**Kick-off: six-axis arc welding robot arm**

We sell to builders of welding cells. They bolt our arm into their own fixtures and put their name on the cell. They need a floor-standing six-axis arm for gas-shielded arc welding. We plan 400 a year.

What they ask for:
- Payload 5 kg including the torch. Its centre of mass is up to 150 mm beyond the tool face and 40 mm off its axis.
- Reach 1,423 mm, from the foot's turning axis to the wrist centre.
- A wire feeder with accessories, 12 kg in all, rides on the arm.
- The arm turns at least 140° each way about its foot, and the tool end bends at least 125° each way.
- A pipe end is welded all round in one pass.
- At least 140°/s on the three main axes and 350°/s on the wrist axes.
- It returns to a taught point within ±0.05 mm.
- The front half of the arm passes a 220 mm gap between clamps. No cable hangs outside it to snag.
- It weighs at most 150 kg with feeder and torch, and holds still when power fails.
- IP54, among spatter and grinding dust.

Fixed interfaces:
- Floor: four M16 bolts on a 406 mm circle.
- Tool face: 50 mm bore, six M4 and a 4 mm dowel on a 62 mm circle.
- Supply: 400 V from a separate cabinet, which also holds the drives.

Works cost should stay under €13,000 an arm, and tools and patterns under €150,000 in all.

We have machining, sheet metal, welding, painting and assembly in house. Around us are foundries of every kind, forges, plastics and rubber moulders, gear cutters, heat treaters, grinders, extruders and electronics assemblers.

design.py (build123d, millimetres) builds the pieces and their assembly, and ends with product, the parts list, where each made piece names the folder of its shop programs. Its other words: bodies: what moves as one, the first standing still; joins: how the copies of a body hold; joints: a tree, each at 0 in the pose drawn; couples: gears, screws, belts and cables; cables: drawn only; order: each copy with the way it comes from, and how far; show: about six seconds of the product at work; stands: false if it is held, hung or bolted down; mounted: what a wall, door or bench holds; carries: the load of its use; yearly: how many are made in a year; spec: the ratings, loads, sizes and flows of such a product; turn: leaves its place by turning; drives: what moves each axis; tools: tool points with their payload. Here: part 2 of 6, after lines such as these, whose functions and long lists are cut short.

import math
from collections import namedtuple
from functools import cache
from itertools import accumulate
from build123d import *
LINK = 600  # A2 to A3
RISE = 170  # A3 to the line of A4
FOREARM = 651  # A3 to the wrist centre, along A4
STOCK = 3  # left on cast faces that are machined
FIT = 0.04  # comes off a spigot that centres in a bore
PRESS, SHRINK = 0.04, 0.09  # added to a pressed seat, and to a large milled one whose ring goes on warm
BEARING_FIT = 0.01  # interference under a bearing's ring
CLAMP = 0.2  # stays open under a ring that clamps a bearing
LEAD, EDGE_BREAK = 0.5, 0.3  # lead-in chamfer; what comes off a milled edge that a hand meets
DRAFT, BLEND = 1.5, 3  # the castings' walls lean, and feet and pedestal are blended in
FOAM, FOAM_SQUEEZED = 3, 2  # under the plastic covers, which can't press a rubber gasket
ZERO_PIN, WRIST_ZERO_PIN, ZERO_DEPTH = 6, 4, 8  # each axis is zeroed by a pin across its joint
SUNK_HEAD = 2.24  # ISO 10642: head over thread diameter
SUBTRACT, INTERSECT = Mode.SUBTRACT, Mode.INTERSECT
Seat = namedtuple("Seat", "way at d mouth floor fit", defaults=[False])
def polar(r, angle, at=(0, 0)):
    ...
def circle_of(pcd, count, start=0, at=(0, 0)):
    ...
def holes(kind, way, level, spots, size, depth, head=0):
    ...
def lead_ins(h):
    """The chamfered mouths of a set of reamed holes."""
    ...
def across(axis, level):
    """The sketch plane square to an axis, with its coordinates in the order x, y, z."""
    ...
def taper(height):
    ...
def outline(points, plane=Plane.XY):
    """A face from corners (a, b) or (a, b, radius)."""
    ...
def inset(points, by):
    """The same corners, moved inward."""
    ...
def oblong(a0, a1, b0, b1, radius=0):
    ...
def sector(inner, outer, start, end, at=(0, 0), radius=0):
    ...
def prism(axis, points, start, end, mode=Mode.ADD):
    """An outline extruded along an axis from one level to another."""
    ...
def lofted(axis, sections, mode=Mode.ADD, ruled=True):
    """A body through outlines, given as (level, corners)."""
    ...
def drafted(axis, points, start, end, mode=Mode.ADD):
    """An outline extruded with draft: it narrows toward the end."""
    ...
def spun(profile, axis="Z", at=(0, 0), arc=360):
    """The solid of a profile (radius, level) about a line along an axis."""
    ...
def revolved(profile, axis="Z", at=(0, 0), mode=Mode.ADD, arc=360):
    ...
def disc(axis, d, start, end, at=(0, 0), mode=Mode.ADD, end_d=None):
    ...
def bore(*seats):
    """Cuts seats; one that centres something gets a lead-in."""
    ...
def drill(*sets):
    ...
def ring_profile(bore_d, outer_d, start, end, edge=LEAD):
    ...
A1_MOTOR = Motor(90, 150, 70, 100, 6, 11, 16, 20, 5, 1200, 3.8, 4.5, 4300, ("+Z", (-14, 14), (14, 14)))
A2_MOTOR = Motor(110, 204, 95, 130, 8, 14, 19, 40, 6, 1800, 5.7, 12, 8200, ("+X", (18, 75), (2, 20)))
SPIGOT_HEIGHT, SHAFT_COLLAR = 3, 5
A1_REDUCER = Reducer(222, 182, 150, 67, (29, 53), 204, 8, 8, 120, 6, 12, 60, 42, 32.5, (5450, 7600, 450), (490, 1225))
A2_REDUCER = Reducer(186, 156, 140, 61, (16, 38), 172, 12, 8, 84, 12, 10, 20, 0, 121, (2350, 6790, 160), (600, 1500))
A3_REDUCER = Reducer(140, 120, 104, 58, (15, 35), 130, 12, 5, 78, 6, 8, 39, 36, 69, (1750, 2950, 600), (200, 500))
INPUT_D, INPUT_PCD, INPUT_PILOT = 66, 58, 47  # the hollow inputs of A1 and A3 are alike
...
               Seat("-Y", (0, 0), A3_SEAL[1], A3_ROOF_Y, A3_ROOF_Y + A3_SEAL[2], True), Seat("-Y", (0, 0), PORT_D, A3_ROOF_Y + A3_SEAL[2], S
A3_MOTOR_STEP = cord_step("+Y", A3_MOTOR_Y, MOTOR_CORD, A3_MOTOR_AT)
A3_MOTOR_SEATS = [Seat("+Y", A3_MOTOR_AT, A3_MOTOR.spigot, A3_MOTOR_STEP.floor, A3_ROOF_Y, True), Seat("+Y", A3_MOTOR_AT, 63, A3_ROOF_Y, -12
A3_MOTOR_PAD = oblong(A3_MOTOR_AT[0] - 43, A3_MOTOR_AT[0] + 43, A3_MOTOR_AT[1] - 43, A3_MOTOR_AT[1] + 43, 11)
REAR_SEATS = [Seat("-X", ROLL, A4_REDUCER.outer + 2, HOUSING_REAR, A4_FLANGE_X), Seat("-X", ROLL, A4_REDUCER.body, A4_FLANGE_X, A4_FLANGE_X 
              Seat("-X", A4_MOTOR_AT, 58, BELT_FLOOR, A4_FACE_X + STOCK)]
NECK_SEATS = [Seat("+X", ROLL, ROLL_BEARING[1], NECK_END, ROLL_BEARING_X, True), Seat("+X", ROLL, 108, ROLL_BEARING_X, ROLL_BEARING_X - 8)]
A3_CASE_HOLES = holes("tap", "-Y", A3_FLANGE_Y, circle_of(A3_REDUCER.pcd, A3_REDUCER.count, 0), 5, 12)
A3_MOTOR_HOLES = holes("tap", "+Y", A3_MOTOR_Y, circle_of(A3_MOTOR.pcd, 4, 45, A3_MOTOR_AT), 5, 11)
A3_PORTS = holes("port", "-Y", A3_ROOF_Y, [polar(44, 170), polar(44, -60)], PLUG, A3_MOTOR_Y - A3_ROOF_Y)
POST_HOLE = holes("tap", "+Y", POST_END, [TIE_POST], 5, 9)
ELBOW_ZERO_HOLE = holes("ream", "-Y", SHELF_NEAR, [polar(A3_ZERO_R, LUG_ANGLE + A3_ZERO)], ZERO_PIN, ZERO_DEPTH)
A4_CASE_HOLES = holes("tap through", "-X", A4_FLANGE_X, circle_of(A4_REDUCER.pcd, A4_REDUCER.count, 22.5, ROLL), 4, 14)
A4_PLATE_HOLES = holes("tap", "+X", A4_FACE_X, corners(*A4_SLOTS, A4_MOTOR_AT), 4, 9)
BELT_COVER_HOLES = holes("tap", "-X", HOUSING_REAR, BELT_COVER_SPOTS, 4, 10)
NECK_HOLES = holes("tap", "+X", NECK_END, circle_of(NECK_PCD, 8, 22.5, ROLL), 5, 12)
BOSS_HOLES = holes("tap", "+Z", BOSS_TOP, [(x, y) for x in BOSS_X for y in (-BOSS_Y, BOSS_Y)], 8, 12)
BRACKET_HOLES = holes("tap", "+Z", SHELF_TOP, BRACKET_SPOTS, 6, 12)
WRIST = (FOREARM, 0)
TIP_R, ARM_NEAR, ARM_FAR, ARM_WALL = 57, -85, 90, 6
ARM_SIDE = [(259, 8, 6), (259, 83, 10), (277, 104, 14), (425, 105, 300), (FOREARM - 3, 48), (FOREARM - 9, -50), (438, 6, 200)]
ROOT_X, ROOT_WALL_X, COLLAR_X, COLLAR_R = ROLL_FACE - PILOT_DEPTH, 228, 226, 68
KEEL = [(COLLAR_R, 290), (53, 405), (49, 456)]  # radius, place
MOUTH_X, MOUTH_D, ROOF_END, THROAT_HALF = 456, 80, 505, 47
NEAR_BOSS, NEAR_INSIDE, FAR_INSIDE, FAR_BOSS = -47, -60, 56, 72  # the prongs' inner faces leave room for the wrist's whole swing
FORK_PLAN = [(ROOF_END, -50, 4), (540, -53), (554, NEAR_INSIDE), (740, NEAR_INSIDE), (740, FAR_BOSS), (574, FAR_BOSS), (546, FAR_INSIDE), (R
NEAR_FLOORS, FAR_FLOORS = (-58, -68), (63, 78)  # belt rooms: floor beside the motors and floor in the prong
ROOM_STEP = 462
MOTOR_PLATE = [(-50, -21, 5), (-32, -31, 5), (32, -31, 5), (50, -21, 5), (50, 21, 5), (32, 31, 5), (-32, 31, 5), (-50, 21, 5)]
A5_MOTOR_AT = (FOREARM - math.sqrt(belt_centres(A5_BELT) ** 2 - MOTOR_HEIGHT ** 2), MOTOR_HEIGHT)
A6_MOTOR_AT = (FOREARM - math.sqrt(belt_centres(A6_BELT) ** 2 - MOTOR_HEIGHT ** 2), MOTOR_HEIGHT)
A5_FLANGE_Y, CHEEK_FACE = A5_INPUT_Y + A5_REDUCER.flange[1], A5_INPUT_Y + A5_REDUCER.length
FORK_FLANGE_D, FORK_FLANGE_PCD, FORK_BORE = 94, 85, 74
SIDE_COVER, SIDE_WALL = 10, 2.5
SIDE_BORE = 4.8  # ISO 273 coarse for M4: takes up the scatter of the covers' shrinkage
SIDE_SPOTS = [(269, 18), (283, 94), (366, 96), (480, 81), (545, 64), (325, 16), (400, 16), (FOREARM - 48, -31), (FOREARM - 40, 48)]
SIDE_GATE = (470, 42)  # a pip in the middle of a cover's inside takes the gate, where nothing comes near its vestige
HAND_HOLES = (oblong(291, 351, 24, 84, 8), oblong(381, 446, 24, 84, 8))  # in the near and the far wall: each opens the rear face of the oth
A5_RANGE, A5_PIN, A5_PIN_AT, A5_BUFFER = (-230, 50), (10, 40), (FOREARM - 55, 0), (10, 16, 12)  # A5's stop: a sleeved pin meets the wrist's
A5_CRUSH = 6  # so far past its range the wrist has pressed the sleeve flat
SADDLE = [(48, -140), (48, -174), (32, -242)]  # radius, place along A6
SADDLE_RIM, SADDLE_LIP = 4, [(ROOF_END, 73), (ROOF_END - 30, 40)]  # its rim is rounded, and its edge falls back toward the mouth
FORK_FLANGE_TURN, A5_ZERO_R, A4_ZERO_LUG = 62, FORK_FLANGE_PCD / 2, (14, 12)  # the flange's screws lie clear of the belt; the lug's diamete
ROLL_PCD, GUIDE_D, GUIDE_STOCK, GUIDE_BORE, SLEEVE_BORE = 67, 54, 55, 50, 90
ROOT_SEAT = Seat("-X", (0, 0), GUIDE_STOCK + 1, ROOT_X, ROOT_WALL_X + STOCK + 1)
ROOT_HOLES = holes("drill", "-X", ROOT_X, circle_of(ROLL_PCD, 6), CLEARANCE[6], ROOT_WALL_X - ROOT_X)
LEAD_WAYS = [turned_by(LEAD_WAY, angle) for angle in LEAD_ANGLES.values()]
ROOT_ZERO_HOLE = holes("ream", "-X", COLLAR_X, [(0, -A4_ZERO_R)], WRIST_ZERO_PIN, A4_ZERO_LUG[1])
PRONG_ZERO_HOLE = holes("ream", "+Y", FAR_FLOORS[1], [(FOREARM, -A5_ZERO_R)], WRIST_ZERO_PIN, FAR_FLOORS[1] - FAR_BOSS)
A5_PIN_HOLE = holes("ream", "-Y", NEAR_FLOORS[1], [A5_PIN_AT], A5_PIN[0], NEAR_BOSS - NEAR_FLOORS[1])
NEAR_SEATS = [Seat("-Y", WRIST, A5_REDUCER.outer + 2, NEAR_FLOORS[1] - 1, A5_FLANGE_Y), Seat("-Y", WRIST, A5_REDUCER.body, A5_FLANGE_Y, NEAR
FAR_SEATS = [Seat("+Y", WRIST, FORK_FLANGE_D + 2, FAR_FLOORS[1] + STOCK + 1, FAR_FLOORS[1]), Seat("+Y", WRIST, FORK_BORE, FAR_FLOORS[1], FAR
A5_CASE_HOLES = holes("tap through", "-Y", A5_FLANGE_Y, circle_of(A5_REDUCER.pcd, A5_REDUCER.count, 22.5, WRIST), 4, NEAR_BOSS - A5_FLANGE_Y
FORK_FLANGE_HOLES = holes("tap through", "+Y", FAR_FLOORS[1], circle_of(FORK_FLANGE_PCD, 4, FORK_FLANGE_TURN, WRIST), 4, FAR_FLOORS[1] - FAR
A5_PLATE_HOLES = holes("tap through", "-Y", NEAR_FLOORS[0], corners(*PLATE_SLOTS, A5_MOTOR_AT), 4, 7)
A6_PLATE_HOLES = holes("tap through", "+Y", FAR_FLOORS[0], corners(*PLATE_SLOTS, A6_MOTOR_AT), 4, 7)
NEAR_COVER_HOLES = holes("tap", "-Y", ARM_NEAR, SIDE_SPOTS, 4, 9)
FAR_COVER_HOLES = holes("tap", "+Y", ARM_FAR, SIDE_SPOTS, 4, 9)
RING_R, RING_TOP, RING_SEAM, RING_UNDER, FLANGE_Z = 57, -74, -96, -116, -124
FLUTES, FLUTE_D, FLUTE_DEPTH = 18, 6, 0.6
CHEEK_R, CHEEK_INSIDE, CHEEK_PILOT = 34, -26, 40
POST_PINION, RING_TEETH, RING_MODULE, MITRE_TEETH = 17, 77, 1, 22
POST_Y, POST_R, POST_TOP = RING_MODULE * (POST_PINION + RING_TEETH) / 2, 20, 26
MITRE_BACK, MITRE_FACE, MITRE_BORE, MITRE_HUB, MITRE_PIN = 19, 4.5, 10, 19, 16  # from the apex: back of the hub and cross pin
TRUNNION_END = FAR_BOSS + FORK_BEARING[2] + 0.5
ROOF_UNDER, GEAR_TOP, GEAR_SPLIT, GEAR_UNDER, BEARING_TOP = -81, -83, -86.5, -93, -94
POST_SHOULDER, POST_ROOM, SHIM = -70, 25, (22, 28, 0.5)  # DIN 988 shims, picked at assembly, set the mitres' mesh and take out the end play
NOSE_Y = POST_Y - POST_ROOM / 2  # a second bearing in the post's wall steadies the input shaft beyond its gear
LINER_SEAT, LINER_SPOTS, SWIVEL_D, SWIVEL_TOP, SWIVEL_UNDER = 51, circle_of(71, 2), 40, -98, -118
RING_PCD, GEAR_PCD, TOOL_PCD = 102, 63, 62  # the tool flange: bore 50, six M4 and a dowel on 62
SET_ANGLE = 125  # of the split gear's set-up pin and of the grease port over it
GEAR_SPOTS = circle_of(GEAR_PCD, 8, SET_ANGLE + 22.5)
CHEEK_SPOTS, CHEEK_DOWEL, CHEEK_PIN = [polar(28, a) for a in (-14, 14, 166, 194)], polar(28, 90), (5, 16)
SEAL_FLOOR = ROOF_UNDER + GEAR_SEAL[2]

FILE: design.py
WRIST_UNDER_SEATS = [Seat("-Z", (0, 0), FLANGE_BEARING[1], RING_SEAM, BEARING_TOP, True), Seat("-Z", (0, 0), 84, BEARING_TOP, ROOF_UNDER),
                     Seat("-Z", (0, 0), GEAR_SEAL[1], ROOF_UNDER, SEAL_FLOOR, True), Seat("-Z", (0, 0), LINER_SEAT, SEAL_FLOOR, RING_TOP)]
POST_SEATS = [Seat("+Z", (0, POST_Y), POST_ROOM, POST_TOP, -MITRE_BACK + 1, True), Seat("+Z", (0, POST_Y), POST_BEARING[1] - BEARING_FIT, -MITRE_BACK + 1, POST_SHOULDER, True),
              Seat("+Z", (0, POST_Y), 21, POST_SHOULDER, BEARING_TOP - 0.4)]
TRUNNION_SEATS = [Seat("+Y", (0, 0), INPUT_BEARING[1], TRUNNION_END, POST_Y + MITRE_BACK - SHIM[2], True), Seat("+Y", (0, 0), 24, POST_Y + MITRE_BACK, POST_Y + 3),
                  Seat("+Y", (0, 0), NOSE_BEARING[1] - BEARING_FIT, POST_Y, NOSE_Y - NOSE_BEARING[2]), Seat("+Y", (0, 0), 13, POST_Y, NOSE_Y - NOSE_BEARING[2] - 0.5)]
CLIP_Y, CLIP_SHEET, CLIP_GROOVE = POST_Y + MITRE_BACK + INPUT_BEARING[2] + SHIM[2], 1.2, (29.4, 1.3)  # DIN 472, 28 mm
CLIP_GROOVE_Y = CLIP_Y + CLIP_SHEET - CLIP_GROOVE[1]
WRIST_PORTS = [holes("tap through", "-X", -POST_R, [(POST_Y, 10)], 6, POST_R - POST_ROOM / 2 + 1), holes("tap through", "+Z", RING_TOP, [polar(35.8, SET_ANGLE)], 6, RING_TOP - ROOF_UNDER)]  # grease in and out
POST_ZERO_HOLE = holes("ream", "+Y", POST_Y + POST_R, [(0, -A5_ZERO_R)], WRIST_ZERO_PIN, 5)
CHEEK_SEAT = Seat("-Y", (0, 0), CHEEK_PILOT, CHEEK_FACE, CHEEK_FACE + 2.5, True)
CHEEK_HOLES = holes("counterbore", "+Y", CHEEK_INSIDE + 1, CHEEK_SPOTS, 5, CHEEK_INSIDE + 1 - CHEEK_FACE, 6)
CHEEK_DOWEL_HOLE = holes("ream", "-Y", CHEEK_FACE, [CHEEK_DOWEL], CHEEK_PIN[0], CHEEK_INSIDE - CHEEK_FACE)
LINER_HOLES = holes("tap through", "+Z", RING_TOP, LINER_SPOTS, 3, RING_TOP - ROOF_UNDER)
RING_HOLES = holes("tap", "-Z", RING_SEAM, circle_of(RING_PCD, 6), 4, 12)
FLUTE_SPOTS = circle_of(2 * (RING_R - FLUTE_DEPTH) + FLUTE_D, FLUTES)
WRIST_FLUTES = holes("drill", "-Z", RING_SEAM, [s for s in FLUTE_SPOTS if s[1] < 50], FLUTE_D, RING_TOP - RING_SEAM)


# ================================================================ Castings
# Each *_body is a casting's outside with its stock, each *_room what its core leaves hollow.
@cache
def base_body():
    with BuildPart() as foot:
        drafted("Z", FOOT_PLAN, -STOCK, 70)
        prism("Y", FOOT_SIDE, -60, 60, INTERSECT)
        fillet([e for e in foot.edges() if e.bounding_box().min.Z > 15 and e.center().X > 125 and e.bounding_box().size.Y < 30], 2)
    with BuildPart() as floor_boss:
        drafted("Z", oblong(FLOOR_PCD / 2 - 13, DRUM_R - 2, -13, 13, 8), DECK_UNDER + 1, FLOOR_RECESS - STOCK)
    with BuildPart() as body:
        revolved([(0, -STOCK), (DRUM_R + 0.3, -STOCK), (DRUM_R - 3.2, DRUM_TOP, 2), (0, DRUM_TOP)])
        add([foot.part.rotate(Axis.Z, 45 + 90 * k) for k in range(4)])
        fillet([e for e in body.edges(Select.NEW) if e.center().Z > 0], BLEND)
        revolved([(0, -STOCK), (DRUM_R + 3, -STOCK), (DRUM_R + 2.8, 2), (DRUM_R - 1, 9), (0, 9)])  # bead round the sole
        box = oblong(BOX_REAR - STOCK - 1.5, -80, -BOX_HALF - 1, BOX_HALF + 1, 8)
        lofted("Z", [(-STOCK, box), (BOX_TOP - 5, inset(box, 2.4)), (BOX_TOP, inset(box, 6))])
        drafted("Z", oblong(LID[0], LID[1], -LID[2], LID[2], 8), BOX_TOP - 1, BOX_TOP + STOCK)
        drafted("Z", oblong(140, 160, -14, 14, 3), -STOCK, 22)  # datum pad
        disc("Z", 22, -STOCK, DRUM_TOP, A1_ZERO, end_d=15)  # rib for the zeroing pin
        # the reducer's room above the deck and the cable room under it
        revolved([(0, DECK_BOSS + STOCK), (84, DECK_BOSS + STOCK), (86, DECK_TOP), (DRUM_INSIDE - 1, DECK_TOP, 4), (DRUM_INSIDE + 1.2, DRUM_TOP + 1), (0, DRUM_TOP + 1)], mode=SUBTRACT)
        revolved([(0, -STOCK - 1), (DRUM_INSIDE, -STOCK - 1), (DRUM_INSIDE - 1, DECK_UNDER, 4), (73, DECK_UNDER), (70, DECK_UNDER - STOCK), (0, DECK_UNDER - STOCK)], mode=SUBTRACT)
        add([floor_boss.part.rotate(Axis.Z, 45 + 90 * k) for k in range(4)])
        lug = [polar(r, 180 + a) for r, a in ((116, -BASE_LUG), (142, -BASE_LUG), (144, 0), (142, BASE_LUG), (116, BASE_LUG), (116, 0))]
        drafted("Z", lug, DECK_TOP - 1, STOP_TOP)
    return body.part


@cache
def base_room():
    with BuildPart() as room:
        prism("Z", oblong(BOX_REAR + 14, -100, -BOX_HALF + BOX_WALL + 2, BOX_HALF - BOX_WALL - 2, 8), BOX_WALL, BOX_TOP - 14)
        fillet(room.edges().filter_by(Plane.XY), BLEND)
        disc("Z", 2 * DRUM_R - 2, 0, BOX_TOP, mode=SUBTRACT)
        prism("X", oblong(-34, 34, WAY_SILL, WAY_SILL + WAY_HEIGHT, 4), -170, -120)  # the harness's way to the middle
        prism("Z", LID_OPENING, BOX_TOP - 20, BOX_TOP + STOCK + 1)
        prism("X", PLATE_OPENING, BOX_REAR - STOCK - 2, BOX_REAR + 20)
    return room.part


def make_base():
    with BuildPart() as base:
        add(base_body())
        add(base_room(), mode=SUBTRACT)
        prism("Z", oblong(-300, 300, -300, 300), -10, 0, SUBTRACT)
        prism("Z", oblong(-300, LID[1] + 1, -150, 150), BOX_TOP, BOX_TOP + 10, SUBTRACT)
        prism("X", oblong(-150, 150, -10, 150), BOX_REAR - 10, BOX_REAR, SUBTRACT)
        bore(*BASE_UNDER_SEATS, *BASE_TOP_SEATS)
        bore(A1_CARRIER_STEP)
        prism("Z", A1_DOWEL_SLOT, DECK_UNDER, CARRIER_Z, SUBTRACT)
        chamfer(base.edges(Select.LAST).filter_by_position(Axis.Z, CARRIER_Z - 0.1, CARRIER_Z + 0.1), LEAD)
        drill(A1_CARRIER_HOLES, BASE_ZERO_HOLE, BASE_TOOLING, BOX_FLOOR_HOLES, FLOOR_HOLES, LID_HOLES, PLATE_HOLES)
    return base.part


@cache
def column_body():
    with BuildPart() as upright:
        lofted("Z", PEDESTAL)
        for foot_y, head_y in RIB_SIDES:
            lofted("Z", [(RIB_FOOT[1], oblong(110, RIB_FOOT[0], foot_y, foot_y + RIB, 3)), (RIB_HEAD[1], oblong(125, RIB_HEAD[0], head_y, head_y + RIB, 3))])
    with BuildPart() as body:
        under = TABLE_TOP - TABLE_WALL
        revolved([(0, GEAR_ROOF - STOCK), (A1_REDUCER.body / 2 - STOCK - 1, GEAR_ROOF - STOCK), (A1_REDUCER.body / 2 - STOCK, POT_UNDER - STOCK), (POT_FOOT, POT_UNDER - STOCK),
                  (POT_FOOT + 0.6, STOP_TOP + 5, 2), (POT_R, STOP_TOP + 5, 2), (POT_R + 3, under, 3), (TABLE_R - 9, under, 4), (TABLE_R - 8, TABLE_UNDER), (TABLE_R - 0.5, TABLE_UNDER), (TABLE_R, under), (TABLE_R - 0.3, TABLE_TOP, 2), (0, TABLE_TOP)])
        add(upright.part)
        fillet(body.edges(Select.NEW), BLEND - 0.5)
        prism("Y", SILL, RIB_SIDES[0][0] + 2, RIB_SIDES[1][0] + 2)
        disc("Y", 2 * BARREL_R, BARREL_NEAR - STOCK, BARREL_FAR + STOCK, SHOULDER)
        drafted("Z", [(*polar(r, a), 3) for r, a in ((105, -COLUMN_LUG), (131, -COLUMN_LUG), (131, COLUMN_LUG), (105, COLUMN_LUG))], STOP_TOP + 8, POT_UNDER - STOCK)
        for angle, way in STOP_FACES:  # the lugs reach back to the barrel's thick wall, and down into pedestal and ribs
            prism("Y", [(*polar(r, angle + way * a, SHOULDER), round_by) for r, a, round_by in ((97, 0, 0), (136, 0, 3), (136, 10, 10), (128, 27, 0), (97, 27, 0))], *STOP_LUG)
        prism("Y", [(*polar(r, STOP_ANGLE + a, SHOULDER), round_by) for r, a, round_by in ((97, -9, 0), (STOP_R + 9, -4, 6), (STOP_R + 9, 4, 6), (97, 9, 0))], *A2_ZERO_LUG)
    return body.part


@cache
def column_room():
    with BuildPart() as pot:
        revolved([(0, A1_MOTOR_Z + STOCK), (POT_R - 8, A1_MOTOR_Z + STOCK, 3), (POT_R - 8, TABLE_TOP - TABLE_WALL, 3), (0, TABLE_TOP - TABLE_WALL)])
        for near, far in WEBS:
            prism("Z", oblong(33, POT_R, near - 3, far + 3, 5), A1_MOTOR_Z, TABLE_TOP, SUBTRACT)
    with BuildPart() as room:
        lofted("Z", [(TABLE_TOP - 20, inset(PEDESTAL[0][1], 8)), *[(z, inset(points, 8)) for z, points in PEDESTAL]])
        disc("Y", 2 * BARREL_R - 4, -80, 20, SHOULDER, SUBTRACT)
        add(pot.part)
        prism("Z", WELL, A1_MOTOR_Z + STOCK, TABLE_TOP + 1)
        flange, body = A2_REDUCER.outer / 2 + 1 - STOCK, A2_REDUCER.body / 2 - STOCK
        revolved([(0, BARREL_NEAR - STOCK - 1), (flange, BARREL_NEAR - STOCK - 1), (flange, A2_FLANGE_Y - STOCK), (body, A2_FLANGE_Y - STOCK), (body, A2_FLOOR_Y - STOCK),
                  (A2_MOTOR.spigot / 2 - STOCK, A2_FLOOR_Y - STOCK), (A2_MOTOR.spigot / 2 - STOCK, BARREL_FAR + STOCK + 1), (0, BARREL_FAR + STOCK + 1)], "Y", SHOULDER)
    return room.part


def make_column():
    with BuildPart() as column:
        add(column_body())
        add(column_room(), mode=SUBTRACT)
        disc("Z", 2 * POT_R + 2, POT_UNDER - 10, POT_UNDER, mode=SUBTRACT)
        prism("X", oblong(-40, 40, TABLE_UNDER - 1, TABLE_TOP + 1), GATE_FLAT - 5, GATE_FLAT, SUBTRACT)
        prism("Z", A1_MOTOR_PAD, A1_MOTOR_Z, A1_MOTOR_Z + 10, SUBTRACT)
        disc("Y", 2 * BARREL_R + 2, BARREL_NEAR - 10, BARREL_NEAR, SHOULDER, SUBTRACT)
        disc("Y", 2 * BARREL_R + 2, BARREL_FAR, BARREL_FAR + 10, SHOULDER, SUBTRACT)
        bore(*COLUMN_UNDER_SEATS, A1_MOTOR_SEAT, *BARREL_SEATS, A2_MOTOR_SEAT)
        bore(A1_MOTOR_STEP, A2_MOTOR_STEP)
        drill(A1_CASE_HOLES, A1_PORTS, A1_MOTOR_HOLES, COVER_HOLES, WING_HOLES, A2_CASE_HOLES, A2_MOTOR_HOLES, A2_PORTS, TABLE_TOOLING, TABLE_ZERO_HOLE, BARREL_ZERO_HOLE)
    return column.part


def link_section(rear, crease, front, inner):
    return [(rear + taper(LINK_FACE - LINK_PARTING), LINK_FACE, 10), (crease, LINK_FACE, 14), (front - taper(LINK_EDGE - LINK_PARTING), LINK_EDGE, 12), (front, LINK_PARTING),
            (front - 1, inner, 4), (rear + 1, inner, 4), (rear, LINK_PARTING)]


def hub_frame(upper):
    """At a hub's axis, with z along the link toward the other hub."""
    return Pos(0, 0, LINK) * Rot(0, 180 - UPPER_TILT, 0) if upper else Rot(0, -LOWER_TILT, 0)


def link_slope(upper, wall=0):
    """What the slope at one end takes off the link's face."""
    (start, end), face = (UPPER_SLOPE, UPPER_HUB[1]) if upper else (LOWER_SLOPE, LOWER_HUB[1])
    with BuildPart() as wedge:
        prism("X", [(face + wall, -120), (face + wall, start + wall / 2), (2 * LINK_FACE - face + wall, 2 * end - start + wall / 2), (2 * LINK_FACE - face + wall, -120)], -160, 160)
    return wedge.part.moved(hub_frame(upper))


def link_rebate(wall=0):
    """The room that the bow leaves for the column cover, widened by a wall."""
    with BuildPart() as room:
        drafted("Y", inset(REBATE, -wall - taper(REBATE_Y)), -wall, REBATE_Y - wall)
        fillet(room.faces().sort_by(Axis.Y)[0].edges(), REBATE_ROUND + wall)
    return room.part.moved((LINK_ARM * Rot(0, A2_RANGE[0] - A2_CRUSH, 0)).inverse())


def flatted(upper, radius, flat, start, end, lean=0):
    """A round with one flat on a hub's axis, from one level of y to another."""
    with BuildPart() as pocket:
        disc("Y", 2 * radius, start, end, end_d=2 * (radius + lean))
        prism("X", [(start, flat), (end, flat + lean), (end, 100), (start, 100)], -100, 100, SUBTRACT)
    return pocket.part.moved(hub_frame(upper))


def hub_pocket(upper, start, end, by=0, lean=0):
    radius, flat, _ = UPPER_POCKET if upper else LOWER_POCKET
    return flatted(upper, radius - by, flat - by, start, end, lean)


def link_spigot():
    """With the lug of A3's stop, on a piece of the hub's face."""
    face, top = UPPER_HUB[2], A3_CARRIER_Y + PILOT_DEPTH + STOCK
    with BuildPart() as spigot:
        with BuildSketch(across("Y", face)) as plan:
            with Locations(ELBOW):
                Circle(SPIGOT_D / 2 + LEAD)
            add(outline(sector(SPIGOT_D / 2 - 8, A3_LUG_R, A3_LUG_ANGLE - A3_LUG, A3_LUG_ANGLE + A3_LUG, ELBOW, 3)))
            fillet([v for v in plan.vertices() if v.Y > LINK + 1 and math.dist((v.X, v.Y), ELBOW) < SPIGOT_D / 2 + 1], 2)
        extrude(amount=face - top, taper=DRAFT)
        disc("Y", LUG_TRACK, face - 1, face, ELBOW)
        fillet(spigot.faces().filter_by(Plane.XZ).sort_by(Axis.Y)[1].inner_wires()[0].edges(), 2)
    return spigot.part

@cache
def link_body():
    with BuildPart() as body:
        lofted("Z", [(z, link_section(*row)) for z, *row in LINK_ROWS], ruled=False)
        add(link_rebate(), mode=SUBTRACT)
        fillet(body.edges(Select.NEW), BLEND)
        add([link_slope(False, 0.5), link_slope(True, 0.5)], mode=SUBTRACT)
        for (radius, outer, inner), at in ((LOWER_HUB, (0, 0)), (UPPER_HUB, ELBOW)):
            revolved([(0, outer), (radius - taper(outer - LINK_PARTING), outer, 2), (radius, LINK_PARTING), (radius - taper(inner + STOCK - LINK_PARTING), inner + STOCK), (0, inner + STOCK)], "Y", at)
        disc("Y", STOP_D + 16, LINK_PARTING, LOWER_HUB[2] + STOCK, LINK_STOP, end_d=STOP_D + 14)
        disc("Y", LINK_PAD_D + 1, LINK_PARTING, LINK_PORT_Y + STOCK, LINK_PORT, end_d=LINK_PAD_D)
        disc("Y", 20, LINK_PARTING, UPPER_HUB[2] + STOCK, polar(A3_ZERO_R - 4, LUG_ANGLE, ELBOW), end_d=19)  # zeroing lug
        disc("Y", LUG_TRACK, UPPER_HUB[2], UPPER_HUB[2] + STOCK + 1, ELBOW, SUBTRACT, end_d=LUG_TRACK + 1)
        add(link_spigot())
        for upper, (_, _, floor) in ((False, LOWER_POCKET), (True, UPPER_POCKET)):
            add(hub_pocket(upper, floor, LINK_FACE - 1, -0.5, taper(floor - LINK_FACE)), mode=SUBTRACT)
    return body.part


@cache
def link_room():
    with BuildPart() as room:
        lofted("Z", [(z, inset(link_section(*row), LINK_WALL)) for z, *row in LINK_ROWS], ruled=False)
        add(link_rebate(LINK_WALL), mode=SUBTRACT)
        add([link_slope(False, 1.4 * LINK_WALL), link_slope(True, 1.4 * LINK_WALL), hub_pocket(False, -60, -180, -9), hub_pocket(True, -60, -180, -9)], mode=SUBTRACT)
        prism("Z", oblong(-200, 200, -200, 0), -10, 45, SUBTRACT)
        prism("Z", oblong(-200, 200, -200, 0), LINK - 45, LINK + 10, SUBTRACT)
        disc("Y", STOP_D + 14, LINK_FACE, -70, LINK_STOP, SUBTRACT, end_d=STOP_D + 12)  # a pillar carries the stop pin
        # the harness enters by the inner face and leaves through the upper hub
        disc("Y", PORT_D - 2 * STOCK, -110, -70, LINK_PORT)
        add(flatted(True, *CHAMBER, UPPER_POCKET[2] - 1, CHAMBER_FLOOR))
        with BuildPart(mode=Mode.PRIVATE) as window:
            prism("Z", oblong(-20, 20, HUB_LEADS_Y - 7.5, HUB_LEADS_Y + 8, 4), 30, 75)
        add(window.part.moved(hub_frame(True)))
    return room.part


def make_link_arm():
    with BuildPart() as link:
        add(link_body())
        add(link_room(), mode=SUBTRACT)
        prism("Y", oblong(-110, 110, -110, 140), LOWER_HUB[2], -60, SUBTRACT)
        revolved([(0, A3_CARRIER_Y + PILOT_DEPTH), (LUG_TRACK / 2 - 1, A3_CARRIER_Y + PILOT_DEPTH), (LUG_TRACK / 2 - 1, UPPER_HUB[2]), (UPPER_HUB[0] + 10, UPPER_HUB[2]), (UPPER_HUB[0] + 10, -50), (0, -50)], "Y", ELBOW, SUBTRACT)
        revolved([p[:2] for p in oblong(RING_RECESS[0] / 2, RING_RECESS[1] / 2, LOWER_POCKET[2] - 1, A2_WEB_Y)], "Y", mode=SUBTRACT)
        bore(*LINK_INNER_SEATS, CHAMBER_SEAT, STOP_SEAT)
        bore(A3_CARRIER_STEP, *[seat for h in LINK_DOWEL_HOLES for seat in lead_ins(h)])
        drill(A2_CARRIER_HOLES, A3_CARRIER_HOLES, A3_SPOT_FACES, *LINK_DOWEL_HOLES, SHOULDER_CAP_HOLES, ELBOW_CAP_HOLES, LINK_EARTH_HOLE, LINK_GLAND_HOLES, LINK_ZERO_HOLE)
    return link.part


@cache
def elbow_body():
    with BuildPart() as body:
        with BuildSketch(across("X", 0)):
            with Locations(ROLL):
                Circle(HOUSING_R)
                Rectangle(2 * HOUSING_R, RISE + 30, align=(Align.CENTER, Align.MAX))
        extrude(amount=HOUSING_FRONT + 10)
        lofted("Y", [(-90, inset(HOUSING_SIDE, 1.7)), (0, HOUSING_SIDE), (90, inset(HOUSING_SIDE, 1.7))], INTERSECT)
        revolved([(HOUSING_R - 5, 10), (HOUSING_R + 5, 10), (HOUSING_R + 5, 60), (HOUSING_R + 1.5, 60)], "X", ROLL, SUBTRACT, 180)  # the rear tapers
        bay = [(0, -40), (MOTOR_BAY[0], -40), (MOTOR_BAY[0], MOTOR_BAY[1], 10), (0, MOTOR_BAY[1])]
        drafted("Y", bay, 90, A3_MOTOR_Y, SUBTRACT)
        revolved([(0, HOUSING_FRONT - 10), (NECK_R + 2.5, HOUSING_FRONT - 10), (NECK_R, NECK_END + STOCK), (0, NECK_END + STOCK)], "X", ROLL)
        disc("X", 2 * BELT_COVER_R, HOUSING_REAR - STOCK, 52, ROLL)
        revolved([(0, DRUM3_NEAR - STOCK), (DRUM3_R, DRUM3_NEAR - STOCK), (DRUM3_R + 1.8, 0), (DRUM3_R + 1.3, A3_MOTOR_Y), (0, A3_MOTOR_Y)], "Y")
        shelf = [(SHELF_REAR, 28, 6), (-60, 0), (70, 0), (70, SHELF_TOP + STOCK), (SHELF_REAR, SHELF_TOP + STOCK, 4)]
        lofted("Y", [(SHELF_NEAR, shelf), (0, inset(shelf, -1.6)), (A3_MOTOR_Y, inset(shelf, -1.1))])
        lofted("Y", [(DRUM3_NEAR - STOCK, STOP_BOSS), (0, inset(STOP_BOSS, -1.8)), (A3_MOTOR_Y, inset(STOP_BOSS, -1.3))])
        pad = inset(A3_MOTOR_PAD, 1)
        lofted("Y", [(-24, inset(pad, 0.6)), (0, pad), (A3_MOTOR_Y + STOCK, inset(pad, 0.6))])
        disc("Y", 17, A3_MOTOR_Y - 1, POST_END, TIE_POST, end_d=15)
        disc("Y", SEAL_BOSS_D + 1, A3_MOTOR_Y - 1, SEAL_BOSS_END, end_d=SEAL_BOSS_D)
        with BuildPart(mode=Mode.PRIVATE) as case:
            prism("X", BELT_CASE, HOUSING_REAR - STOCK, A4_FACE_X + 10)
            prism("Z", [(0, 0), (A4_FACE_X + 1.5 + taper(CASE_END), 0), (A4_FACE_X + 1.5, CASE_END + 1), (0, CASE_END + 1)], RISE - 60, RISE + 60, INTERSECT)
        add(case.part)
        for x in BOSS_X:
            drafted("Z", oblong(x - 6.5, x + 6.5, -BOSS_Y, BOSS_Y), RISE + 50, BOSS_TOP + STOCK)
            for y in (-BOSS_Y, BOSS_Y):
                disc("Z", BOSS_D + 2, RISE + 50, BOSS_TOP + STOCK, (x, y), end_d=BOSS_D)
    return body.part


@cache
def elbow_room():
    with BuildPart() as room:
        prism("Y", [(52, 110), (88, -12, 6), (108, -12, 6), (HOUSING_FRONT - 9, 12, 6), (HOUSING_FRONT - 9, 130), (82, 130), (82, 110)], -HOUSING_R + HOUSING_WALL, -31)
        prism("Y", oblong(82, HOUSING_FRONT - 9, 68, 130), -35, A3_MOTOR_Y - HOUSING_WALL)
        disc("Y", 2 * DRUM3_R + 2, -90, 30, mode=SUBTRACT)
        disc("X", A4_REDUCER.outer + 16, 0, 81, ROLL, SUBTRACT)
        rear, pilot = A4_REDUCER.outer / 2 + 1 - STOCK, A4_REDUCER.body / 2 - STOCK
        revolved([(0, HOUSING_REAR - STOCK - 1), (rear, HOUSING_REAR - STOCK - 1), (rear, A4_FLANGE_X - STOCK), (pilot, A4_FLANGE_X - STOCK), (pilot, A4_FLANGE_X + 14),
                  (COIL_ROOM_R, A4_FLANGE_X + 14, 3), (COIL_ROOM_R, ROLL_BEARING_X - 7, 3), (49, ROLL_BEARING_X - 7), (49, NECK_END + STOCK + 1), (0, NECK_END + STOCK + 1)], "X", ROLL)
        prism("X", BELT_ROOM, HOUSING_REAR - STOCK - 1, BELT_FLOOR - STOCK)
        prism("Z", COIL_WINDOW, MOTOR_BAY[1] - 6, RISE - 20)
    return room.part


@cache
def elbow_gear_room():
    """The rough bore for the A3 reducer, which the pattern leaves."""
    flange, body = A3_REDUCER.outer / 2 - STOCK, A3_REDUCER.body / 2 - STOCK
    with BuildPart() as room:
        revolved([(0, DRUM3_NEAR - 10), (flange + 1, DRUM3_NEAR - 10), (flange - 0.5, A3_FLANGE_Y - STOCK), (body + 0.5, A3_FLANGE_Y - STOCK), (body - 0.5, A3_ROOF_Y - STOCK), (0, A3_ROOF_Y - STOCK)], "Y")
    return room.part


def make_elbow_housing():
    with BuildPart() as elbow:
        add(elbow_body())
        add([elbow_room(), elbow_gear_room()], mode=SUBTRACT)
        prism("X", oblong(-100, 200, RISE - 84, RISE + 100), 0, HOUSING_REAR, SUBTRACT)
        prism("X", oblong(-100, 100, RISE - 100, RISE + 100), NECK_END, NECK_END + 10, SUBTRACT)
        prism("X", oblong(A4_FACE_EDGE, 200, RISE - 60, RISE + 60), A4_FACE_X, A4_FACE_X + 10, SUBTRACT)
        prism("X", inset(BELT_ROOM, 0.5), BELT_FLOOR - 10, BELT_FLOOR, SUBTRACT)
        prism("Y", oblong(-100, 100, -100, 100), DRUM3_NEAR - 10, DRUM3_NEAR, SUBTRACT)
        prism("Y", STOP_SLOT, DRUM3_NEAR, A3_BLOCK_Y, SUBTRACT)
        prism("Y", A3_MOTOR_PAD, A3_MOTOR_Y, A3_MOTOR_Y + 10, SUBTRACT)
        prism("Y", [(-100, SHELF_TOP), (SHELF_FRONT, SHELF_TOP, 10), (SHELF_FRONT, SHELF_TOP + 11), (-100, SHELF_TOP + 11)], -100, 40, SUBTRACT)
        prism("Z", oblong(0, 150, -80, 80), BOSS_TOP, BOSS_TOP + 10, SUBTRACT)
        bore(*DRUM3_SEATS, *A3_MOTOR_SEATS, *REAR_SEATS, *NECK_SEATS)
        bore(A3_MOTOR_STEP)
        drill(A3_CASE_HOLES, A3_BLOCK_HOLES, A3_MOTOR_HOLES, A3_PORTS, POST_HOLE, ELBOW_ZERO_HOLE, A4_CASE_HOLES, A4_PLATE_HOLES, BELT_COVER_HOLES, NECK_HOLES, BOSS_HOLES, BRACKET_HOLES)
    return elbow.part


def arm_outline(by):
    """The outline that the forearm, its covers and their gaskets share."""
    with BuildSketch() as side:
        add(outline(inset(ARM_SIDE, by)))
        with Locations(WRIST):
            Circle(TIP_R - by)
        fillet([v for v in side.vertices() if FOREARM - TIP_R < v.X < FOREARM and abs(v.Y) > 20], 25 + by)
    return side.sketch.faces()[0]


def arm_face(y, by=0):
    return arm_outline(by).moved(across("Y", y).location)


def arm_slab(*levels):
    """A body through that outline, given as (y, inset)."""
    return Solid.make_loft([arm_face(y, by).outer_wire() for y, by in levels], ruled=True)


def saddle(wall=0):
    """The room that the roof leaves for the torch, widened by a wall."""
    room = spun([(0, SADDLE[0][1]), *[(r + wall, z) for r, z in SADDLE], (0, SADDLE[-1][1])])
    return room.moved(Pos(FOREARM, 0, 0) * Rot(0, A5_RANGE[0] - A5_CRUSH, 180))


@cache
def forearm_body():
    near, far = ARM_NEAR - STOCK, ARM_FAR + STOCK
    with BuildPart() as throat:
        prism("Y", [(MOUTH_X, -80), (ROOF_END, -80), (ROOF_END, 81), (MOUTH_X, 93, 6)], -THROAT_HALF, THROAT_HALF)
        add(saddle(ARM_WALL), mode=SUBTRACT)
        fillet([e for e in throat.edges(Select.NEW) if e.center().X < ROOF_END - 1], BLEND)
        prism("Y", [(MOUTH_X, -80), (ROOF_END + 20, -80), (ROOF_END + 20, 100), (ROOF_END, 100), *SADDLE_LIP], -THROAT_HALF, THROAT_HALF)
    with BuildPart() as body:
        add(arm_slab((near, 0), (0, -1.7), (far, 0)))
        add(saddle(), mode=SUBTRACT)
        fillet(body.edges(Select.NEW).sort_by(Axis.X)[:-2], SADDLE_RIM)
        prism("Z", FORK_PLAN, -100, 150, SUBTRACT)
        add(throat.part, mode=SUBTRACT)
        disc("Y", 2 * TIP_R + 3, NEAR_INSIDE - 1, NEAR_BOSS, WRIST)
        disc("Y", A5_PIN[0] + 12, NEAR_INSIDE - 1, NEAR_BOSS, A5_PIN_AT)
        disc("X", A4_ZERO_LUG[0], COLLAR_X - STOCK, COLLAR_X + A4_ZERO_LUG[1], (0, 1 - A4_ZERO_R))
        boss = SLEEVE_BORE / 2 + STOCK
        revolved([(0, ROOT_X - STOCK), (boss, ROOT_X - STOCK), (boss, COLLAR_X - STOCK), (COLLAR_R, COLLAR_X - STOCK), *KEEL, (0, MOUTH_X)], "X")
    return body.part


@cache
def belt_room(far):
    """The open channel in one side of the forearm, less the bosses of the cover's screws."""
    (deep, shallow), rim = (FAR_FLOORS, ARM_FAR + STOCK + 1) if far else (NEAR_FLOORS, ARM_NEAR - STOCK - 1)
    out = 1 if far else -1
    with BuildPart() as room:
        add(arm_slab((deep, ARM_WALL + 0.8), (rim, ARM_WALL)))
        prism("Y", oblong(ROOM_STEP, 750, -100, 150), deep - out, shallow, SUBTRACT)
        add([spun([(0, deep - out), (6.8, deep - out), (6, rim + out), (0, rim + out)], "Y", at) for at in SIDE_SPOTS], mode=SUBTRACT)
        at = A6_MOTOR_AT if far else A5_MOTOR_AT
        prism("Y", inset(motor_pad(at), 0.5), deep - out, deep + out * 2, SUBTRACT)
        if far:
            disc("Y", FORK_FLANGE_D + 1, shallow - 1, shallow + 2, WRIST, SUBTRACT)
    return room.part


def motor_pad(at):
    return [(at[0] + x, at[1] + z, 7) for x, z, _ in inset(MOTOR_PLATE, -1.5)]


@cache
def forearm_room():
    near, far = NEAR_FLOORS[0] + 7, FAR_FLOORS[0] - 7
    with BuildPart() as room:
        extrude(arm_face(near, ARM_WALL - 1), amount=far - near, dir=(0, 1, 0))
        prism("Y", oblong(MOUTH_X - ARM_WALL, 750, -100, 150), -100, 100, SUBTRACT)
        add(saddle(ARM_WALL), mode=SUBTRACT)
        with BuildPart(mode=Mode.PRIVATE) as keel:
            revolved([(0, ROOT_WALL_X + STOCK), (COLLAR_R - 8, ROOT_WALL_X + STOCK, 4), *[(r - ARM_WALL - 1, x) for r, x in KEEL[:2]], (KEEL[2][0] - ARM_WALL, MOUTH_X - ARM_WALL), (0, MOUTH_X - ARM_WALL)], "X")
            prism("X", oblong(near + 1, far - 1, -100, 100), 200, 500, INTERSECT)
        add(keel.part)
        disc("X", GUIDE_D - 2 * STOCK, ROOT_X - STOCK - 1, ROOT_WALL_X + 10)
        disc("X", MOUTH_D, MOUTH_X - 20, MOUTH_X + 1)
        for (x, z), start, end in ((A5_MOTOR_AT, NEAR_FLOORS[0] - 5, near + 1), (A6_MOTOR_AT, far - 1, FAR_FLOORS[0] + 5)):
            prism("Y", oblong(x - 32, x + 32, z - 31, z + 31, 3), start, end)
    return room.part


def make_forearm():
    with BuildPart() as arm:
        add(forearm_body())
        add([belt_room(False), belt_room(True)], mode=SUBTRACT)
        add(forearm_room(), mode=SUBTRACT)
        for start, end in ((ARM_NEAR - 10, ARM_NEAR), (ARM_FAR, ARM_FAR + 10)):
            prism("Y", oblong(200, 750, -100, 150), start, end, SUBTRACT)
        prism("Y", motor_pad(A5_MOTOR_AT), NEAR_FLOORS[0] - 5, NEAR_FLOORS[0], SUBTRACT)
        prism("Y", motor_pad(A6_MOTOR_AT), FAR_FLOORS[0], FAR_FLOORS[0] + 5, SUBTRACT)
        prism("Y", HAND_HOLES[0], NEAR_FLOORS[0] - 1, NEAR_FLOORS[0] + 7.5, SUBTRACT)
        prism("Y", HAND_HOLES[1], FAR_FLOORS[0] - 7.5, FAR_FLOORS[0] + 1, SUBTRACT)
        pilot, seal = (ROLL_BEARING[0] - FIT) / 2, (SLEEVE_BORE + SHRINK) / 2
        revolved([(0, 200), (0, ROOT_X), (pilot, ROOT_X, LEAD), (pilot, ROLL_FACE), (seal, ROLL_FACE, LEAD), (seal, COLLAR_X), (80, COLLAR_X), (80, 200)], "X", mode=SUBTRACT)
        disc("X", ROLL_PCD + 11, ROOT_WALL_X, ROOT_WALL_X + 5, mode=SUBTRACT)
        bore(ROOT_SEAT, *NEAR_SEATS, *FAR_SEATS)
        for way in LEAD_WAYS:
            prism("X", way, ROOT_X, ROOT_WALL_X, SUBTRACT)
        drill(ROOT_HOLES, ROOT_ZERO_HOLE, PRONG_ZERO_HOLE, A5_PIN_HOLE, A5_CASE_HOLES, FORK_FLANGE_HOLES, A5_PLATE_HOLES, A6_PLATE_HOLES, NEAR_COVER_HOLES, FAR_COVER_HOLES)
    return arm.part


@cache
def wrist_casting():
    with BuildPart() as body:
        disc("Z", 2 * RING_R, RING_SEAM - 2, RING_TOP)
        disc("Z", 2 * POST_R, RING_TOP - 1, POST_TOP + 2, (0, POST_Y))
        disc("Z", 28, RING_SEAM - 2, RING_TOP, (0, POST_Y))
        disc("Y", FORK_BEARING[0] + 4, POST_Y + 4, TRUNNION_END + 2)
        with BuildSketch(across("Y", CHEEK_INSIDE)):
            Circle(CHEEK_R)
            Polygon((-30, -10), (-22, RING_TOP - 1), (22, RING_TOP - 1), (30, -10), align=None)
        extrude(amount=CHEEK_INSIDE - CHEEK_FACE + 2)
    return body.part

def make_wrist_body():
    with BuildPart() as wrist:
        add(wrist_casting())
        prism("Z", oblong(-80, 80, -80, 80), RING_SEAM - 5, RING_SEAM, SUBTRACT)
        prism("Z", oblong(-25, 25, 20, 90), POST_TOP, POST_TOP + 5, SUBTRACT)
        prism("Y", oblong(-40, 40, -64, 40), CHEEK_FACE - 5, CHEEK_FACE, SUBTRACT)
        seat = (FORK_BEARING[0] + BEARING_FIT) / 2
        revolved([(0, TRUNNION_END), (seat, TRUNNION_END, LEAD), (seat, FAR_BOSS), (seat + 5, FAR_BOSS), (seat + 5, 90), (0, 90)], "Y", mode=SUBTRACT)
        bore(*WRIST_UNDER_SEATS, *POST_SEATS, CHEEK_SEAT)
        for seat in TRUNNION_SEATS:
            bore(seat)
        disc("Y", CLIP_GROOVE[0], CLIP_GROOVE_Y, CLIP_GROOVE_Y + CLIP_GROOVE[1], mode=SUBTRACT)
        drill(CHEEK_HOLES, CHEEK_DOWEL_HOLE, LINER_HOLES, RING_HOLES, WRIST_FLUTES, *WRIST_PORTS, POST_ZERO_HOLE)
    return wrist.part


# ================================================================ Covers
def cover_shape(by):
    """The column cover's hood and wing, drawn in by a wall."""
    halves = []
    for plan, axis, side in ((HOOD_PLAN, "X", HOOD_END), (WING_PLAN, "Y", WING_SIDE)):
        with BuildPart() as half:
            lofted("Z", [(TABLE_TOP - 1, inset(plan, by)), (COVER_TOP + 1, inset(plan, by + COVER_DRAFT))])
            prism(axis, inset(side, by), -200, 200, INTERSECT)
        halves.append(half.part)
    return halves


@cache
def cover_body():
    with BuildPart() as body:
        add(cover_shape(0))
        disc("Z", 27, 222, 258, (116, -119), end_d=25)
        pad = oblong(-HOSE_PAD[0], HOSE_PAD[0], 60, HOSE_FACE + STOCK + 1)
        lofted("Z", [(TABLE_TOP, pad), (HOSE_PAD[1], inset(pad, 2.3))])
        with Locations(Pos(95.5, -143, 277.5) * Rot(0, 23.2, 0)):  # round pad on the slope
            Cone(24.5, 22, 3)
        for x, y in COVER_SPOTS:  # screw lugs
            drafted("Z", [(x - 10, y - 21), (x + 10, y - 15), (x + 10, y + 10, 9), (x - 10, y + 10, 9)], TABLE_TOP, TABLE_TOP + COVER_WALL)
    return body.part


@cache
def cover_room():
    with BuildPart() as room:
        add(cover_shape(COVER_WALL))
        for (x, y), (rear, front) in zip(WING_SPOTS, ((14, 8), (8, 26))):  # bosses for the screws from below
            prism("Z", oblong(x - rear, x + front, y - 8, y + 8, 4), TABLE_TOP, TABLE_TOP + 14, SUBTRACT)
        prism("Z", inset(WELL, -4), TABLE_TOP - 1, TABLE_TOP + COVER_WALL + 1)
        prism("Z", oblong(-70, 60, -165, -80, 10), TABLE_TOP - 1, TABLE_TOP + COVER_WALL + 1)
        prism("Z", oblong(-200, 60, COVER_SEAM - 1 - COVER_WALL, 100), HATCH_RIM_UNDER, COVER_TOP, SUBTRACT)  # the hatch's rim reaches a wall's thickness past its seat
        prism("Z", HATCH_OPENING, HATCH_RIM_UNDER - 1, COVER_TOP + 1)
    return room.part


def make_column_cover():
    with BuildPart() as cover:
        add(cover_body())
        add(cover_room(), mode=SUBTRACT)
        prism("Z", oblong(-200, 60, COVER_SEAM - 1, 100), HATCH_SEAT, COVER_TOP + 1, SUBTRACT)
        prism("Z", oblong(-HOSE_PAD[0] - 0.5, HOSE_PAD[0] + 0.5, HOSE_FACE, 100), TABLE_TOP - 1, COVER_TOP, SUBTRACT)
        bore(*COVER_PORTS)
        drill(COVER_BORES, WING_THREADS, HATCH_HOLES, COVER_GLAND_HOLES)
    return cover.part


@cache
def side_slab(rim, out):
    """The outside of a forearm cover, with its countersunk, drafted screw holes."""
    face = rim + out * SIDE_COVER
    with BuildPart() as slab:
        add(arm_slab((rim, 0.5), (face - out * 4, 1), (face - out, 2.5), (face, 5)))
        wide, r = SUNK_HEAD * 4 / 2, SIDE_BORE / 2
        add([spun([(0, face), (wide, face), (r + 0.15, face - out * (wide - r - 0.15)), (r, rim), (0, rim)], "Y", at) for at in SIDE_SPOTS], mode=SUBTRACT)
    return slab.part


def side_cover(rim, out):
    floor = rim + out * (SIDE_COVER - SIDE_WALL)
    with BuildPart() as hollow:
        add(arm_slab((rim - out, SIDE_WALL + 0.3), (floor - out * 1.5, SIDE_WALL + 1), (floor, SIDE_WALL + 2.5)))
        add(arm_slab((rim - out, -1), (rim + out * FOAM_SQUEEZED, -1)))  # the bosses stand proud by the squeezed gasket
        add([spun([(0, rim - out), (4.8, rim - out), (5.2, floor + out), (0, floor + out)], "Y", at) for at in SIDE_SPOTS], mode=SUBTRACT)
    with BuildPart() as cover:
        add(side_slab(rim, out))
        add(hollow.part, mode=SUBTRACT)
        disc("Y", 3, rim, floor, SIDE_GATE, end_d=3.6)
    return cover.part


def make_near_cover():
    return side_cover(ARM_NEAR, -1)


def make_far_cover():
    return side_cover(ARM_FAR, 1)


# ================================================================ Gears
def involute(module, teeth, radius, thinner=BACKLASH):
    """Half a tooth's angle at a radius, in degrees."""
    base = module * teeth / 2 * math.cos(math.radians(20))
    roll = lambda r: math.tan(math.acos(base / r)) - math.acos(base / r)
    return math.degrees((math.pi / 2 - thinner) / teeth + roll(module * teeth / 2) - roll(max(radius, base)))


def tooth_gap(module, teeth, turn=0):
    """The gap after the tooth that points along +x."""
    pitch, step = module * teeth / 2, 360 / teeth
    root, tip = pitch - 1.25 * module, pitch + module + 0.3
    start = max(pitch * math.cos(math.radians(20)), root + 0.4 * module)
    flank = [(r, involute(module, teeth, r)) for r in (start, (start + tip) / 2, tip)]
    foot = (root, flank[0][1] + math.degrees(0.2 * module / root))
    left = [Vector(polar(r, turn + a)) for r, a in (foot, *flank)]
    right = [Vector(polar(r, turn + step - a)) for r, a in (foot, *flank)]
    return Face(Wire([Edge.make_line(left[0], left[1]), Edge.make_three_point_arc(*left[1:]), Edge.make_line(left[3], right[3]),
                      Edge.make_three_point_arc(*right[:0:-1]), Edge.make_line(right[1], right[0]), Edge.make_line(right[0], left[0])]))


def cut_teeth(module, teeth, start, end, turn=0):
    gap = Solid.extrude(tooth_gap(module, teeth, turn).moved(Pos(0, 0, start - 0.1)), (0, 0, end - start + 0.2))
    add([gap.moved(Rot(0, 0, 360 * k / teeth)) for k in range(teeth)], mode=SUBTRACT)


def meshing(teeth, mate, toward, turn=0):
    """How far a gear's mate, which lies that way, is turned so that the teeth mesh."""
    return toward + 180 + 180 / mate + (toward - turn) * teeth / mate


def tip_radius(module, teeth):
    return module * (teeth / 2 + 1)


def seat_of(bearing):
    return (bearing[0] + BEARING_FIT) / 2


def keyway(shaft, key):
    """Width, and the depth of a hub's keyway from the axis (DIN 6885)."""
    return key, shaft / 2 + {4: 1.8, 5: 2.3, 6: 2.8}[key]


def cut_keyway(shaft, key, start, end):
    width, to = keyway(shaft, key)
    prism("Z", oblong(0, to, -width / 2, width / 2), start, end, SUBTRACT)


def add_key(shaft, key, start, end):
    prism("Z", oblong(shaft / 2 - 2, keyway(shaft, key)[1] - 0.3, -key / 2 + 0.01, key / 2 - 0.01), start, end)


WHEEL_TOP, PINION_SEAT, PINION_END = WHEEL_HUB + SPUR_WIDTH, A1_MOTOR.reach - SHAFT_COLLAR + 0.5, 21
WHEEL_HOLES = holes("counterbore", "+Z", WHEEL_TOP, circle_of(INPUT_PCD, 6), 4, WHEEL_TOP, 5)


def wheel_profile(spur):
    r = tip_radius(SPUR_MODULE, spur.wheel)
    return [(INPUT_PILOT / 2, 0, LEAD), (INPUT_D / 2, 0), (INPUT_D / 2, WHEEL_HUB), (r, WHEEL_HUB, LEAD), (r, WHEEL_TOP, LEAD), (INPUT_PILOT / 2, WHEEL_TOP, LEAD)]


def pinion_profile(spur):
    r = tip_radius(SPUR_MODULE, spur.pinion)
    return [(A1_MOTOR.shaft / 2, 0, LEAD), (12.5, 0, LEAD), (12.5, PINION_END - SPUR_WIDTH), (r, PINION_END - SPUR_WIDTH, LEAD), (r, PINION_END, LEAD),
            (10.5, PINION_END), (10.5, PINION_SEAT), (A1_MOTOR.shaft / 2, PINION_SEAT)]


def input_wheel(spur):
    with BuildPart() as wheel:
        revolved(wheel_profile(spur))
        drill(WHEEL_HOLES)
        cut_teeth(SPUR_MODULE, spur.wheel, WHEEL_HUB, WHEEL_TOP)
    return wheel.part


def motor_pinion(spur):
    with BuildPart() as pinion:
        revolved(pinion_profile(spur))
        cut_keyway(A1_MOTOR.shaft, A1_MOTOR.key, 0, PINION_SEAT)
        cut_teeth(SPUR_MODULE, spur.pinion, PINION_END - SPUR_WIDTH, PINION_END)
    return pinion.part


def make_input_wheel():
    return input_wheel(A1_SPUR)


def make_motor_pinion():
    return motor_pinion(A1_SPUR)


def make_a3_wheel():
    return input_wheel(A3_SPUR)


def make_a3_pinion():
    return motor_pinion(A3_SPUR)


# A6's ring gear is split. Four springs twist the loose half against the pinion's other flank with 2.3 N m, so that the mesh has no play.
# Each lies half in either gear, and bears on one end of the lower pocket and on the other end of the upper one.
# A pin spanner winds the loose half until the set-up holes of both halves line up, and their teeth with them. A 2 mm pin holds it so
# while the flange goes into the wrist; it stands out through the grease port, and is pulled out there once the pinion is in mesh.
GEAR_R, FLANGE_TOP, GEAR_NECK, NECK_END_Z = tip_radius(RING_MODULE, RING_TEETH), BEARING_TOP - 2, GEAR_SEAL[0], SEAL_FLOOR - 0.5
GEAR_FOOT, SPLIT_PLAY, SPLIT_TWIST = FLANGE_TOP + CLAMP, 0.05, math.degrees(2 * BACKLASH / RING_TEETH)
SNAP_RING, SNAP_GROOVE = (53.8, 58.4, 1.5), (GEAR_TOP + SPLIT_PLAY, GEAR_TOP + SPLIT_PLAY + 1.6)  # flat snap ring for a 55 mm shaft
SPRING_WIRE, SPRING_D, SPRING_COILS, SPRING_FREE, SPRING_FITTED = 0.6, 3.5, 9, 13, 10
SPRING_R, SPRING_ANGLES, SPRING_POCKET = 31.4, [SET_ANGLE + 45 + 90 * k for k in range(4)], (4.5, 13, 1.9, 0.8)  # pocket: width, length, depth, corner
SPLIT_WIND, SET_R, SET_PIN = math.degrees((SPRING_FREE - SPRING_FITTED) / SPRING_R), 34.4, 2
RING_GEAR = [(GUIDE_BORE / 2, GEAR_FOOT, LEAD), ((FLANGE_BEARING[0] - FIT) / 2, GEAR_FOOT, LEAD), ((FLANGE_BEARING[0] - FIT) / 2, BEARING_TOP), (37, BEARING_TOP), (37, GEAR_UNDER),
             (GEAR_R, GEAR_UNDER, 0.3), (GEAR_R, GEAR_SPLIT, 0.3), (GEAR_NECK / 2, GEAR_SPLIT), (GEAR_NECK / 2, SNAP_GROOVE[0]), (SNAP_RING[0] / 2, SNAP_GROOVE[0]), (SNAP_RING[0] / 2, SNAP_GROOVE[1]),
             (GEAR_NECK / 2, SNAP_GROOVE[1]), (GEAR_NECK / 2, NECK_END_Z, LEAD), (GUIDE_BORE / 2, NECK_END_Z, LEAD)]
RING_GEAR_HOLES = holes("counterbore", "+Z", GEAR_SPLIT, GEAR_SPOTS, 3, GEAR_SPLIT - GEAR_FOOT, 3.4)
RING_SET_HOLE = holes("drill", "+Z", GEAR_SPLIT, [polar(SET_R, SET_ANGLE - SPLIT_TWIST)], SET_PIN, 5)
SPLIT_UNDER, SPLIT_BORE = GEAR_SPLIT + SPLIT_PLAY, GEAR_NECK + SPLIT_PLAY
SPLIT_GEAR = ring_profile(SPLIT_BORE, 2 * GEAR_R, SPLIT_UNDER, GEAR_TOP, 0.3)
SPLIT_SET_HOLES = holes("drill", "-Z", SPLIT_UNDER, [polar(SET_R, SET_ANGLE + SPLIT_TWIST + a) for a in (0, -90, 90)], SET_PIN, GEAR_TOP - SPLIT_UNDER)  # for the pin, and two for the spanner
POST_PINION_R, MITRE_END = tip_radius(RING_MODULE, POST_PINION), 9
